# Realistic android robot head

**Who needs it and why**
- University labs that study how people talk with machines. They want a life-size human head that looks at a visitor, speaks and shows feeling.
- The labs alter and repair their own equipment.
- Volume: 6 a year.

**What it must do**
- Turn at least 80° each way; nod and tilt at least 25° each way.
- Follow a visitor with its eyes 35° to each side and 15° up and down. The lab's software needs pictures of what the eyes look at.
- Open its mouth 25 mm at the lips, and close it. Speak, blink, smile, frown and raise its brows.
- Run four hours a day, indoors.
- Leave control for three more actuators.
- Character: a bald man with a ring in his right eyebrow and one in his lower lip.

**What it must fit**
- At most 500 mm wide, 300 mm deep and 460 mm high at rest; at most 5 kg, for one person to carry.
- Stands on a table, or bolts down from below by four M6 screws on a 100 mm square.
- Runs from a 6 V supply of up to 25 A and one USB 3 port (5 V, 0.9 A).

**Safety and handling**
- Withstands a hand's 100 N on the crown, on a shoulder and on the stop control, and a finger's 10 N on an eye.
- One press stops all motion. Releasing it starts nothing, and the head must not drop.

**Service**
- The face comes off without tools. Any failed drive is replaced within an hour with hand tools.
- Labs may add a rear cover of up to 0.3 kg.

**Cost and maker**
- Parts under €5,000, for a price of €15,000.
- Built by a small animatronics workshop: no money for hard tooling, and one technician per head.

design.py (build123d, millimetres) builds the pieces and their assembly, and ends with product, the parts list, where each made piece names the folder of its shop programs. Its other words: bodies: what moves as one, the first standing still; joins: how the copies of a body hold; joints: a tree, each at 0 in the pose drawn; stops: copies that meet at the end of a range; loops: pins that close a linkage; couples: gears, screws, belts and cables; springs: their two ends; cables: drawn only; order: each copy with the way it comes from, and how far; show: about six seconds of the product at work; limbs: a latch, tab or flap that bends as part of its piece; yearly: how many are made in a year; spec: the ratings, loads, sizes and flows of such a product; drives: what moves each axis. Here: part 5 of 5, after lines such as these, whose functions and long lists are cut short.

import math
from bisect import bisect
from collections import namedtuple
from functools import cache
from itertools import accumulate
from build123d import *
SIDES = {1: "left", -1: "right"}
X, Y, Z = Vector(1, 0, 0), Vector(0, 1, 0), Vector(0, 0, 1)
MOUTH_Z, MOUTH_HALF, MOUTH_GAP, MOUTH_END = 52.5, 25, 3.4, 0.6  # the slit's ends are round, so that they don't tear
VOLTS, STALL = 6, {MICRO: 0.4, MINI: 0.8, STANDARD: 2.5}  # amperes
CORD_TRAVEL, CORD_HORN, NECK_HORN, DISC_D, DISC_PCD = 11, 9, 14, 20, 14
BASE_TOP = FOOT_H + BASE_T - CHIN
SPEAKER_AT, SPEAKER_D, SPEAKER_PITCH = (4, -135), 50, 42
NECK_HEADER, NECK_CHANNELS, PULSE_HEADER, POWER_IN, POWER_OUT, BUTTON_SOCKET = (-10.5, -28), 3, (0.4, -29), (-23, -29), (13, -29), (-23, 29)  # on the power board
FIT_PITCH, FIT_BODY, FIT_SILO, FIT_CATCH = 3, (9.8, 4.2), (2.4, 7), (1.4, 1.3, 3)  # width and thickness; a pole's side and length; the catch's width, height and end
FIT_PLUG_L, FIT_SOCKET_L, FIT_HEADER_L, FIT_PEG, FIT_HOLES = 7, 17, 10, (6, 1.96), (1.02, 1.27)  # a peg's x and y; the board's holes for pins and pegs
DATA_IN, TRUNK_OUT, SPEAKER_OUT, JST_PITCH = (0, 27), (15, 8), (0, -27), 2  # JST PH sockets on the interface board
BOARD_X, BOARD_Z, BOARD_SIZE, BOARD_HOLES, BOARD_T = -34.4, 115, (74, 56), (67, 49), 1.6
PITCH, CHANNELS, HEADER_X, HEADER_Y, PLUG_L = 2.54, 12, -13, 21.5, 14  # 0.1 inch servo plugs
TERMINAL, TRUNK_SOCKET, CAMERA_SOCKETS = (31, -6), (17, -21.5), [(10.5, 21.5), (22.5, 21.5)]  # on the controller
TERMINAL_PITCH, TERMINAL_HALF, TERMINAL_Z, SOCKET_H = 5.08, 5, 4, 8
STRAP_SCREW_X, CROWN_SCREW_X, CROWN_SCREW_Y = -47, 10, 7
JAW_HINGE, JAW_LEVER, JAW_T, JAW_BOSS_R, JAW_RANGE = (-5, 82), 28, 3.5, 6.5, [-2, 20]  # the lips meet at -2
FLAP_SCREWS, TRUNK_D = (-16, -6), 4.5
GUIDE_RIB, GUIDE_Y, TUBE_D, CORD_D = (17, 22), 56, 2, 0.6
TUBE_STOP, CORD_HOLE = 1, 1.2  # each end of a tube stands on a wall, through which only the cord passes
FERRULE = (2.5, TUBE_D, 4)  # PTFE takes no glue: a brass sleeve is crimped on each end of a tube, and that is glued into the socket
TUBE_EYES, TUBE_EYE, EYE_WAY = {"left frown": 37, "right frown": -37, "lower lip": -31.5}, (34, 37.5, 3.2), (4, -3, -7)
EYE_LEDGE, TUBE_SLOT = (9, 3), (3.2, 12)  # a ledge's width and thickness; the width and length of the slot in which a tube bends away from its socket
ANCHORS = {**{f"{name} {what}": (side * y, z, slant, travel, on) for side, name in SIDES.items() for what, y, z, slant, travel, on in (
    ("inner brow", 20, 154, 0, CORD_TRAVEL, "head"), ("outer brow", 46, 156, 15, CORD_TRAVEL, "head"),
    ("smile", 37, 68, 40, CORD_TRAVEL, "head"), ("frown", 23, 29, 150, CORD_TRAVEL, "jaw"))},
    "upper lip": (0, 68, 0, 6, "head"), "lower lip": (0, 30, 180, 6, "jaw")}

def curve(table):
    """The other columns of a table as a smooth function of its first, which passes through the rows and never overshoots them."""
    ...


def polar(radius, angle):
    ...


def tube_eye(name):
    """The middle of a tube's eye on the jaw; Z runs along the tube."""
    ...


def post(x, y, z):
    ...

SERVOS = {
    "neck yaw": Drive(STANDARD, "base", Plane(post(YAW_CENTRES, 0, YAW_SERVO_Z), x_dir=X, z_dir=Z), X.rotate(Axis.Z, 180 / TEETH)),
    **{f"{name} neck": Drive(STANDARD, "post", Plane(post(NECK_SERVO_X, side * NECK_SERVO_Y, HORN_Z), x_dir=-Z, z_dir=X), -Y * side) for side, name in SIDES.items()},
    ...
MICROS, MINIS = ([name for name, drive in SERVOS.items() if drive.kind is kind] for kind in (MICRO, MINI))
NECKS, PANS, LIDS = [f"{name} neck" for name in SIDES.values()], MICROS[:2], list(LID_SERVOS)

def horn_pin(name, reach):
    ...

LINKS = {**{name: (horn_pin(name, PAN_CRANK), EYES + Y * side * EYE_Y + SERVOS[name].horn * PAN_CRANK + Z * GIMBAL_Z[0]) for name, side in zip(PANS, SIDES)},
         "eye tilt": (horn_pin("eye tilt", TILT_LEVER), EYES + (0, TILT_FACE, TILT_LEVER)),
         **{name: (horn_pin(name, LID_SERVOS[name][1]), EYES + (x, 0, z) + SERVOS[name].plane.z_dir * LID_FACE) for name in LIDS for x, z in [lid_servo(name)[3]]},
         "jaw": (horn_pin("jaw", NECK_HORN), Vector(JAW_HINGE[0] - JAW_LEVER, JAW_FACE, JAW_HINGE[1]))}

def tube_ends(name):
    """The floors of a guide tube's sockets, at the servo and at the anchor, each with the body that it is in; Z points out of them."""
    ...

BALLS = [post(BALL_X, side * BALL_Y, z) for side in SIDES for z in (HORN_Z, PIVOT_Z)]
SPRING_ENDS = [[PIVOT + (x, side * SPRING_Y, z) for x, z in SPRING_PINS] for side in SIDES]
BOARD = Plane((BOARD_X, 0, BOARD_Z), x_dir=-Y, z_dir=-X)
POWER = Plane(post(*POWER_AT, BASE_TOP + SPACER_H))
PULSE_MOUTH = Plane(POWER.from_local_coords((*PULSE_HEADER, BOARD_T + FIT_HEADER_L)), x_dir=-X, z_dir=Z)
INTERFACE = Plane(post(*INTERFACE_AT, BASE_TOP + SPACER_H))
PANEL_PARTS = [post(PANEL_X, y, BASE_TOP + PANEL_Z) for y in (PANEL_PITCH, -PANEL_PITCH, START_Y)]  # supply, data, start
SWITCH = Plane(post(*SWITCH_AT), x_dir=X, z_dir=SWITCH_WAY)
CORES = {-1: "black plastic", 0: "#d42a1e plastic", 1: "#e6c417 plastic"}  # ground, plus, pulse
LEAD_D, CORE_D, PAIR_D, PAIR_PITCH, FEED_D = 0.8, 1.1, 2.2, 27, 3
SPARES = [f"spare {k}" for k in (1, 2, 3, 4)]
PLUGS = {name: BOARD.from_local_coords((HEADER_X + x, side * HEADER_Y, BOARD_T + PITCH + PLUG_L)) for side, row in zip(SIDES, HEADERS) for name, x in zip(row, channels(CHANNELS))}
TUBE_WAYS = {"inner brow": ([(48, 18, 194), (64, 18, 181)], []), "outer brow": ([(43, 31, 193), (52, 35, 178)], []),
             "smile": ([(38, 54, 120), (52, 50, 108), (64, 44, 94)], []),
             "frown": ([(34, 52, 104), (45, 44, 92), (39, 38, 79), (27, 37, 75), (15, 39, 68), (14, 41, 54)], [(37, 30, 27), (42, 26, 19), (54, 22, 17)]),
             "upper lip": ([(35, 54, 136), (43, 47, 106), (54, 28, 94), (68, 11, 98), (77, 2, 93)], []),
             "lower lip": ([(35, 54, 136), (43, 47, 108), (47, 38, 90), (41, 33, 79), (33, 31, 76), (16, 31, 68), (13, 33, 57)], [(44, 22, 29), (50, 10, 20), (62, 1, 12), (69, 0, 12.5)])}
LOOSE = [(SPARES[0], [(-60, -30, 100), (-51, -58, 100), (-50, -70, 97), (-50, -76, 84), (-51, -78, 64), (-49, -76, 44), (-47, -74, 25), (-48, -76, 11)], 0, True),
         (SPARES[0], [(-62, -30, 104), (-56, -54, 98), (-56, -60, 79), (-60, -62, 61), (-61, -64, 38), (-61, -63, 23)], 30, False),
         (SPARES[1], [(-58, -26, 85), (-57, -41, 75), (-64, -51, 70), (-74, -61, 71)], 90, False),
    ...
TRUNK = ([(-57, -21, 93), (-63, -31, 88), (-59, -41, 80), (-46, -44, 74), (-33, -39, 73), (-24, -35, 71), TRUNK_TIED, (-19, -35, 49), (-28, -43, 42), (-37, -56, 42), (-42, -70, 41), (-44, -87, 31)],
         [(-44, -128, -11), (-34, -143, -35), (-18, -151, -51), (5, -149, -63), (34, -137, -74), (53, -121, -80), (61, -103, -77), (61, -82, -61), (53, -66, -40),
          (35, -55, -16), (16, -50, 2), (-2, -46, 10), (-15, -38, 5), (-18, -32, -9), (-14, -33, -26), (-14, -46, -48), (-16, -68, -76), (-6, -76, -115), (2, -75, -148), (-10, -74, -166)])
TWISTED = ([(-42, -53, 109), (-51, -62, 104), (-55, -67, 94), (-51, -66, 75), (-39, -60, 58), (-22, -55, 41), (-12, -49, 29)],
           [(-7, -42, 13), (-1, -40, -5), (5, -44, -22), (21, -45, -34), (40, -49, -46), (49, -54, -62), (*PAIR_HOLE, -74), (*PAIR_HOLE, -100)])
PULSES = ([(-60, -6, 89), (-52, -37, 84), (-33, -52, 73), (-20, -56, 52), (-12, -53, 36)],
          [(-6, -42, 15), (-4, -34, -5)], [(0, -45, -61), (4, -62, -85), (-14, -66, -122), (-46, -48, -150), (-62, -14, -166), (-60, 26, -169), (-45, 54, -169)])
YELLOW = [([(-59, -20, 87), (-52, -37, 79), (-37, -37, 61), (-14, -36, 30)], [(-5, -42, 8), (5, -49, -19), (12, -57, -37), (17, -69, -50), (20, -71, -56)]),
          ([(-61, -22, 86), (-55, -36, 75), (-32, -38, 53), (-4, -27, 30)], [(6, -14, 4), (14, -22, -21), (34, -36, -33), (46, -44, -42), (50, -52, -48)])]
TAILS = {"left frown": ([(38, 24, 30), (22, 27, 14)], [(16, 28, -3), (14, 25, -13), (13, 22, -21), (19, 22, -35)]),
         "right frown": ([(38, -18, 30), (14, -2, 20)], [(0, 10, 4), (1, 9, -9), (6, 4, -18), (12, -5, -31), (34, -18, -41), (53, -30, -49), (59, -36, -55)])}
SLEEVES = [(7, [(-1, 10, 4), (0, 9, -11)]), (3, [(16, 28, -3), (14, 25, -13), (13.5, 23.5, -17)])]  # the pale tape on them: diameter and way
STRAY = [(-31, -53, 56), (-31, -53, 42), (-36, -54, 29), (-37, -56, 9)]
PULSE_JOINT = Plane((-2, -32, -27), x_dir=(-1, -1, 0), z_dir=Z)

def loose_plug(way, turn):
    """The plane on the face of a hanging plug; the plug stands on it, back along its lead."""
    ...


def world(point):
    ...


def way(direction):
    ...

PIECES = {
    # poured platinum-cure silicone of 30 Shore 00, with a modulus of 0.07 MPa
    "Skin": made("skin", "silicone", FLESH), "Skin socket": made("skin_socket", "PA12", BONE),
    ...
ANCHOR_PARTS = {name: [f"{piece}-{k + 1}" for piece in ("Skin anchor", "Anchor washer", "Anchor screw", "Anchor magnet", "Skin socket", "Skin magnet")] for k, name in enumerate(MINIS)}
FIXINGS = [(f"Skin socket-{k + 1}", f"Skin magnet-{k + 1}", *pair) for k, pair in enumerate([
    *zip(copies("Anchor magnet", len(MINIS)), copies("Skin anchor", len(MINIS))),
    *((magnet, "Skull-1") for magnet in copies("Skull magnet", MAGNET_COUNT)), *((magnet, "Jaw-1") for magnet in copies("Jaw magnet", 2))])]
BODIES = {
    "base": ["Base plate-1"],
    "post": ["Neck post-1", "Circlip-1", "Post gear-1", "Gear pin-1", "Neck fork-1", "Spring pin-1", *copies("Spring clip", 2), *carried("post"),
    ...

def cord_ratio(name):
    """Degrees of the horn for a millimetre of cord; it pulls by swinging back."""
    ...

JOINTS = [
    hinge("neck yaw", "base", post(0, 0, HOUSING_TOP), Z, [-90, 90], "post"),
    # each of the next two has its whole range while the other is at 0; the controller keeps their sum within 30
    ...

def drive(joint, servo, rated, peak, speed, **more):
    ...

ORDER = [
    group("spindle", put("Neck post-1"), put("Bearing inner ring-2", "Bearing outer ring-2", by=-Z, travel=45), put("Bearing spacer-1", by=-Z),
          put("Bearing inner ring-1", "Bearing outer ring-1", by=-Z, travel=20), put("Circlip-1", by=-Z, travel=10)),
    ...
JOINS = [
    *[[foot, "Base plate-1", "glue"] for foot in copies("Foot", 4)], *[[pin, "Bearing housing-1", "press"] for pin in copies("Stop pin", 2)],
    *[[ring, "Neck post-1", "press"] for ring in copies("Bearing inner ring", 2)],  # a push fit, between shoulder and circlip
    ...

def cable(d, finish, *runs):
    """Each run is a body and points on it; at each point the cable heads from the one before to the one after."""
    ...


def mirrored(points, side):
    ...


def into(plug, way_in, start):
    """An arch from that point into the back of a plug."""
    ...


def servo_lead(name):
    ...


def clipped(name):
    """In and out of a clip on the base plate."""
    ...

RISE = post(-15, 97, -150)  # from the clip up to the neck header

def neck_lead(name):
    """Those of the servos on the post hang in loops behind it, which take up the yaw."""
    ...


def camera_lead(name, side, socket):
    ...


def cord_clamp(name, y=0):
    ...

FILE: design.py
def pull(name):
    """A cord from its horn to its anchor, and the tube that guides it."""
    (_, first), (body, last) = tube_ends(name)
    pin, side = horn_pin(name, CORD_HORN) + SERVOS[name].plane.z_dir * 0.7, math.copysign(1, first.origin.Y)
    in_skull, in_jaw = (mirrored(points, side) for points in TUBE_WAYS[name.removeprefix("left ").removeprefix("right ")])
    along = lambda plane, *lengths: [plane.offset(length).origin for length in lengths]
    eye = along(tube_eye(name), -EYE_LEDGE[1] / 2, EYE_LEDGE[1] / 2) if name in TUBE_EYES else []
    runs = [("head", [*along(first, 0, FERRULE[2] - 0.3, FERRULE[2]), *in_skull]), (body, [*eye, *in_jaw, *along(last, FERRULE[2], FERRULE[2] - 0.3, 0)])]
    return [cable(CORD_D, "white plastic", (f"{name} horn", [pin + X * 1.9]), ("head", along(first, -TUBE_STOP)), *runs, (body, along(last, -TUBE_STOP)), (name, [cord_clamp(name)])),
            cable(TUBE_D, "#e8e8e0 plastic", *runs)]


def ribbon(start, head, base=(), last=None):
    """The black, red and yellow cores of a servo lead, side by side."""
    return [cable(CORE_D, finish, ("head", [*begin, *(Vector(p) + X * k * CORE_D for p in head)]),
                  ("base" if base else "head", [*(Vector(p) + X * k * CORE_D for p in base), *last(k)]))
            for (k, finish), begin in zip(CORES.items(), start)]


def loose_lead(channel, points, turn):
    plane = loose_plug(points, turn)
    wide = plane.y_dir * math.copysign(1, plane.y_dir.dot(Vector(1, 1, 1)))
    start = [into(PLUGS[channel] + Z * k * PITCH, X, points[0])[::-1] for k in (-1, 0, 1)]
    return ribbon(start, points[:-2], last=lambda k: [Vector(points[-2]) + wide * k * spread + plane.z_dir * back for spread, back in ((2.2, 3), (PITCH, 0))])


def pulse_leads():
    """The neck servos' three pulses, from the controller to the plugs beside the post, and on to the power board."""
    head, above, below = PULSES
    at_plug = lambda k, end: [PULSE_JOINT.from_local_coords((-k * spread, 0, end + math.copysign(back, end))) for spread, back in ((2.5, 3), (FIT_PITCH, 0))]
    upper = ribbon([into(PLUGS[name] + Z * PITCH, X, head[0])[::-1] for name in (*NECKS, "neck yaw")], head, above, last=lambda k: at_plug(k, FIT_PLUG_L))
    return upper + [cable(CORE_D, finish, ("base", [*at_plug(k, -FIT_SOCKET_L)[::-1], *(Vector(p) + X * k * CORE_D for p in below),
                                                    *(p + X * CORE_D + Z * k * CORE_D for p in [*clipped("neck leads"), RISE]), RISE + (3 + k * CORE_D, 5, 13),
                                                    *into(PULSE_MOUTH.from_local_coords((-k * FIT_PITCH, 0, FIT_PLUG_L)), -Z, RISE)])) for k, finish in CORES.items()]


def twisted(phase, colour):
    """One core of the pair that feeds the face servos; it slides in a bush in the shoulder form, with a loop inside for the head's turn."""
    outside = [*TWISTED[0], *TWISTED[1]]
    run = [0, *accumulate(math.dist(a, b) for a, b in zip(outside, outside[1:]))]
    middle, count, sign = curve([(s, *p) for s, p in zip(run, outside)]), round(4 * run[-1] / PAIR_PITCH), math.cos(math.radians(phase))
    points = []
    for k in range(count + 1):
        s = run[-1] * k / count
        plane = Plane(middle(s), z_dir=Vector(middle(s + 1)) - Vector(middle(s - 1)))
        plane = Plane(plane.origin, x_dir=plane.z_dir.cross(Vector(1, -1, 0.3)), z_dir=plane.z_dir)
        points.append(plane.from_local_coords((*polar(PAIR_D / 2, phase + 90 * k), 0)))
    held = sum(run[-1] * k / count <= run[len(TWISTED[0])] for k in range(count + 1))
    first = [BOARD.from_local_coords((TERMINAL[0] + TERMINAL_HALF + out, TERMINAL[1] + sign * TERMINAL_PITCH / 2, BOARD_T + TERMINAL_Z)) for out in (0, 5, 9)]
    loop = [(50, -62, -120), (42, -84, -142), (24, -88, -162), (9, -64, -168), *clipped("pair"), (8, 10, -168), (4, 48, -165), (-18, 85, -156)]
    inside = [Vector(p) + X * sign * PAIR_D / 2 for p in loop]
    return cable(PAIR_D, colour, ("head", [*first, *points[:held]]), ("base", [*points[held:], *inside, *terminal(POWER_OUT, sign)]))


def terminal(place, pole):
    return [POWER.from_local_coords((place[0] + pole * TERMINAL_PITCH / 2, place[1] - TERMINAL_HALF - out, BOARD_T + TERMINAL_Z)) for out in (8, 0)]


def lugs(part, back, offset):
    """Out of the solder lug of a part in the rear panel."""
    return [PANEL_PARTS[part] + offset + X * (back + out) for out in (0, 4)]


def jst(board, place, pole=0):
    """Down into a socket on a board in the base, so many poles from its middle."""
    return [board.from_local_coords((place[0] + pole * JST_PITCH, place[1], BOARD_T + SOCKET_H + up)) for up in (3, 0)]


def trunk():
    """At both boards it ends in a JST PH plug, as the leads of cameras, buttons, data socket and loudspeaker do; these aren't drawn"""
    start = BOARD.from_local_coords((*TRUNK_SOCKET, BOARD_T + SOCKET_H))
    return cable(TRUNK_D, "stainless steel", ("head", [start, start - X * 3, *TRUNK[0]]),
                 ("base", [*TRUNK[1], *clipped("trunk")[::-1], post(-29, -74, -158), post(-31, -80, -139), post(-31, -97, -131), *jst(INTERFACE, TRUNK_OUT)]))


def button_wire(pole):
    """The first two come from the start button, the others from the stop switch. These are pushed onto its tabs, since all four share a plug and the form must come off."""
    up, shift = (-1) ** (pole + 1), Vector(pole * CORE_D, 0, 0)
    if pole < 2:
        first = [*lugs(2, 18, Z * 2 * up), post(-48, -24, -146 + up)]
        between = [post(-44, 16, -149), post(-43, 60, -134), post(-44, 120, -138), post(-41, 160, -140)]
    else:
        first = [SWITCH.from_local_coords((4 * up, 0, -32 - out)) for out in (0, 4)]
        between = [post(-12, 152, -120), post(-28, 168, -136)]
    return cable(CORE_D, "white plastic", ("base", [*first, *(p + shift for p in between), *jst(POWER, BUTTON_SOCKET, pole - 1.5)]))

# Rails and what hangs on them:
#   6 V 25 A: bench supply, supply socket, power board, and there the 30 A relay that switches the servo rail.
#     The start button pulls the relay in, and it holds itself from the servo rail. The stop switch breaks its coil, and releasing the stop starts nothing.
#     Without the servo rail the controller is held in reset; after a start it sends no pulse until the computer asks, and jaw and neck servos start softly.
#     A fuse of 2.6 A each: the three neck servos (2.5 A at stall), by their own leads on the neck header.
#     Fuse 15 A: twisted pair and controller, where each lead has its own resettable fuse: 2.6 A for the jaw servo (2.5 A), 1.1 A for each of ten skin servos (0.8 A),
#       0.5 A for each of six eye servos (0.4 A), and 1.1 A for the four spare channels, whose leads hang free.
#   5 V 0.9 A: the computer's USB 3 port, data socket, interface board with USB hub, serial bridge and a 1.3 W amplifier, braided trunk, controller and both cameras.
#     It stays on when the stop switch is pressed.
#   Signals: USB and line-level speech from the data socket to the interface board, which drives the loudspeaker; serial commands and the cameras' USB pairs in the trunk;
#     24 pulse channels, of which three go down to the power board through keyed, latching plugs, and four are spare.
#     Each servo has its own driver and potentiometer, and no brake.
CABLES = [
    *[part for name in MINIS for part in pull(name)], trunk(), twisted(0, "#d42a1e plastic"), twisted(180, "white plastic"),
    *[core for channel, points, turn, _ in LOOSE for core in loose_lead(channel, points, turn)],
    *pulse_leads(),
    *[cable(1.4, "#e6c417 plastic", ("head", [*into(PLUGS[SPARES[1]] + Z * PITCH, X, head[0])[::-1], *head]), ("base", base)) for head, base in YELLOW],
    *[cable(CORD_D, "white plastic", (name, [cord_clamp(name, side * 0.8)]), ("jaw", jaw), ("base", base)) for side, (name, (jaw, base)) in zip(SIDES, TAILS.items())],
    *[cable(d, "#cfd8dc plastic", ("base", points)) for d, points in SLEEVES], cable(CORE_D, CORES[-1], ("head", STRAY)),
    *[core for name in SERVOS for core in (neck_lead if "neck" in name else servo_lead)(name)],
    *[camera_lead(name, side, socket) for name, side, socket in zip(PANS, SIDES, CAMERA_SOCKETS)],
    cable(FEED_D, "#d42a1e plastic", ("base", [*lugs(0, 18, Y * 4), post(-49, 73, -148), post(-39, 90, -152), *terminal(POWER_IN, -1)])),
    cable(FEED_D, "black plastic", ("base", [*lugs(0, 18, Y * -4), post(-45, 67, -148), post(-33, 88, -152), *terminal(POWER_IN, 1)])),
    *map(button_wire, range(4)),
    cable(TRUNK_D, "black rubber", ("base", [*lugs(1, 18, Vector()), post(-51, -65, -139), post(-46, -80, -133), *jst(INTERFACE, DATA_IN)])),
    *[cable(CORE_D, f"{colour} plastic", ("base", [*jst(INTERFACE, SPEAKER_OUT, k / 2), post(-33, -141 - 2 * k, -140),
                                                   post(SPEAKER_AT[0] - 17.3, SPEAKER_AT[1] - 3 * k, BASE_TOP + 16)])) for k, colour in ((1, "#d42a1e"), (-1, "black"))]]


def both(what, value):
    return {f"{name} {what}": value for name in SIDES.values()}


def gaze(down):
    """The eyes' tilt, with the lids following it."""
    return {"eye tilt": down, **both("upper lid", down), "lower lids": -down / 2}


SHOW = [(0.4, both("eye pan", -30)), (0.9, {"neck yaw": -45, "neck roll": 8, **both("eye pan", 0)}),
        (0.25, both("upper lid", 30)), (0.25, both("upper lid", 0)),
        (0.4, {"jaw": 12, **both("upper lid", -12), **both("inner brow", 9), **both("outer brow", 9), "upper lip": 4, "lower lip": 4}),
        (0.3, {"jaw": -2, **both("upper lid", 0), "upper lip": 0, "lower lip": 0}),
        (0.3, {"jaw": 3, **both("smile", 9), "lower lids": 10, "neck roll": -8}), (0.6, {"jaw": 10, "neck pitch": 14, "neck roll": 0, **gaze(-16)}),
        (0.7, {"jaw": 0, "neck pitch": -12, **gaze(14), **both("inner brow", 0), **both("outer brow", 0), **both("smile", 0)}),
        (1.3, {"neck yaw": 45, "neck pitch": 0, **gaze(0), **both("eye pan", 25), **both("frown", 8)}), (0.8, {"neck yaw": 0, **both("eye pan", 0), **both("frown", 0)})]

product = {
    "name": "Android head", "yearly": 6, "pieces": PIECES, "bodies": BODIES, "joins": JOINS, "joints": JOINTS,
    "loops": [*[{"between": [f"{name} link", name], "at": world(pins[1]), "axis": way(SERVOS[name].plane.z_dir)} for name, pins in LINKS.items()],
              *[{"between": [f"{name} rod", "head"], "at": world(ball), "axis": way(X), "type": "ball"} for name, ball in zip(NECKS, BALLS[1::2])]],
    "couples": [{"follows": "neck yaw horn", "drive": "neck yaw", "ratio": -1, "between": ["Servo gear-1", "Post gear-1"]},
                {"follows": "chin", "drive": "jaw", "ratio": 1, "between": [FIXINGS[-1][0], "Jaw magnet-2"]},
                *[{"follows": f"{name} horn", "drive": name, "ratio": cord_ratio(name), "cable": True} for name in MINIS]],
    "stops": [{"joint": name, "at": end, "between": [ANCHOR_PARTS[name][0], "Jaw-1" if ANCHORS[name][4] == "jaw" else "Skull-1"]} for name in MINIS for end in (0, ANCHORS[name][3])],
    "springs": [{"copy": f"Balance spring-{k + 1}", "from": ["post", world(a)], "to": ["head", world(b)]} for k, (a, b) in enumerate(SPRING_ENDS)],
    # peak: the servos' stall through the least ratio of their levers, less a third in the cords' tubes; rated: a third of that
    "drives": [drive("neck yaw", "neck yaw", 0.5, 1.5, 90), drive("neck pitch", NECKS[0], 1.55, 4.7, 60, **{"with": "neck roll"}),
               drive("neck roll", NECKS[1], 1.4, 4.2, 60, **{"with": "neck pitch"}),  # both neck servos work each of these two
               drive("jaw", "jaw", 1, 3, 150), *[drive(name, name, 0.04, 0.13, 200) for name in MICROS[:3]],
               *[drive(name, name, 0.04, 0.13, 120) for name in LIDS[:2]], drive(LIDS[2], LIDS[2], 0.07, 0.22, 120), *[drive(name, name, 8.6, 26, 50) for name in MINIS]],
    "cables": CABLES,
    "order": ORDER,
    "limbs": [{"name": "chin", "of": "Skin-1", "box": [[0, -80, -5], [120, 80, MOUTH_Z]], "at": world((JAW_HINGE[0], 0, JAW_HINGE[1])), "axis": way(Y), "range": JAW_RANGE, "with": ["Piercing ring-2", *FIXINGS[-2][:2], *FIXINGS[-1][:2]]}],
    "show": [{"move": pose, "seconds": seconds} for seconds, pose in SHOW],
    "spec": {"grams": 4400, "volts": VOLTS,
             # a hand on the head, on a shoulder and on the stop switch, and a finger on an eye
             "loads": [{"on": "Skull-1", "newtons": 100, "way": way(-Z), "at": world((CROWN_SCREW_X + 10, 0, 222))},
                       {"on": "Shoulder form-1", "newtons": 100, "way": way(-Z), "at": world(post(0, -140, -68))},
                       {"on": "Stop switch-1", "newtons": 100, "way": way(-Z)}, {"on": "Iris-1", "newtons": 10, "way": way(-X)}]}}
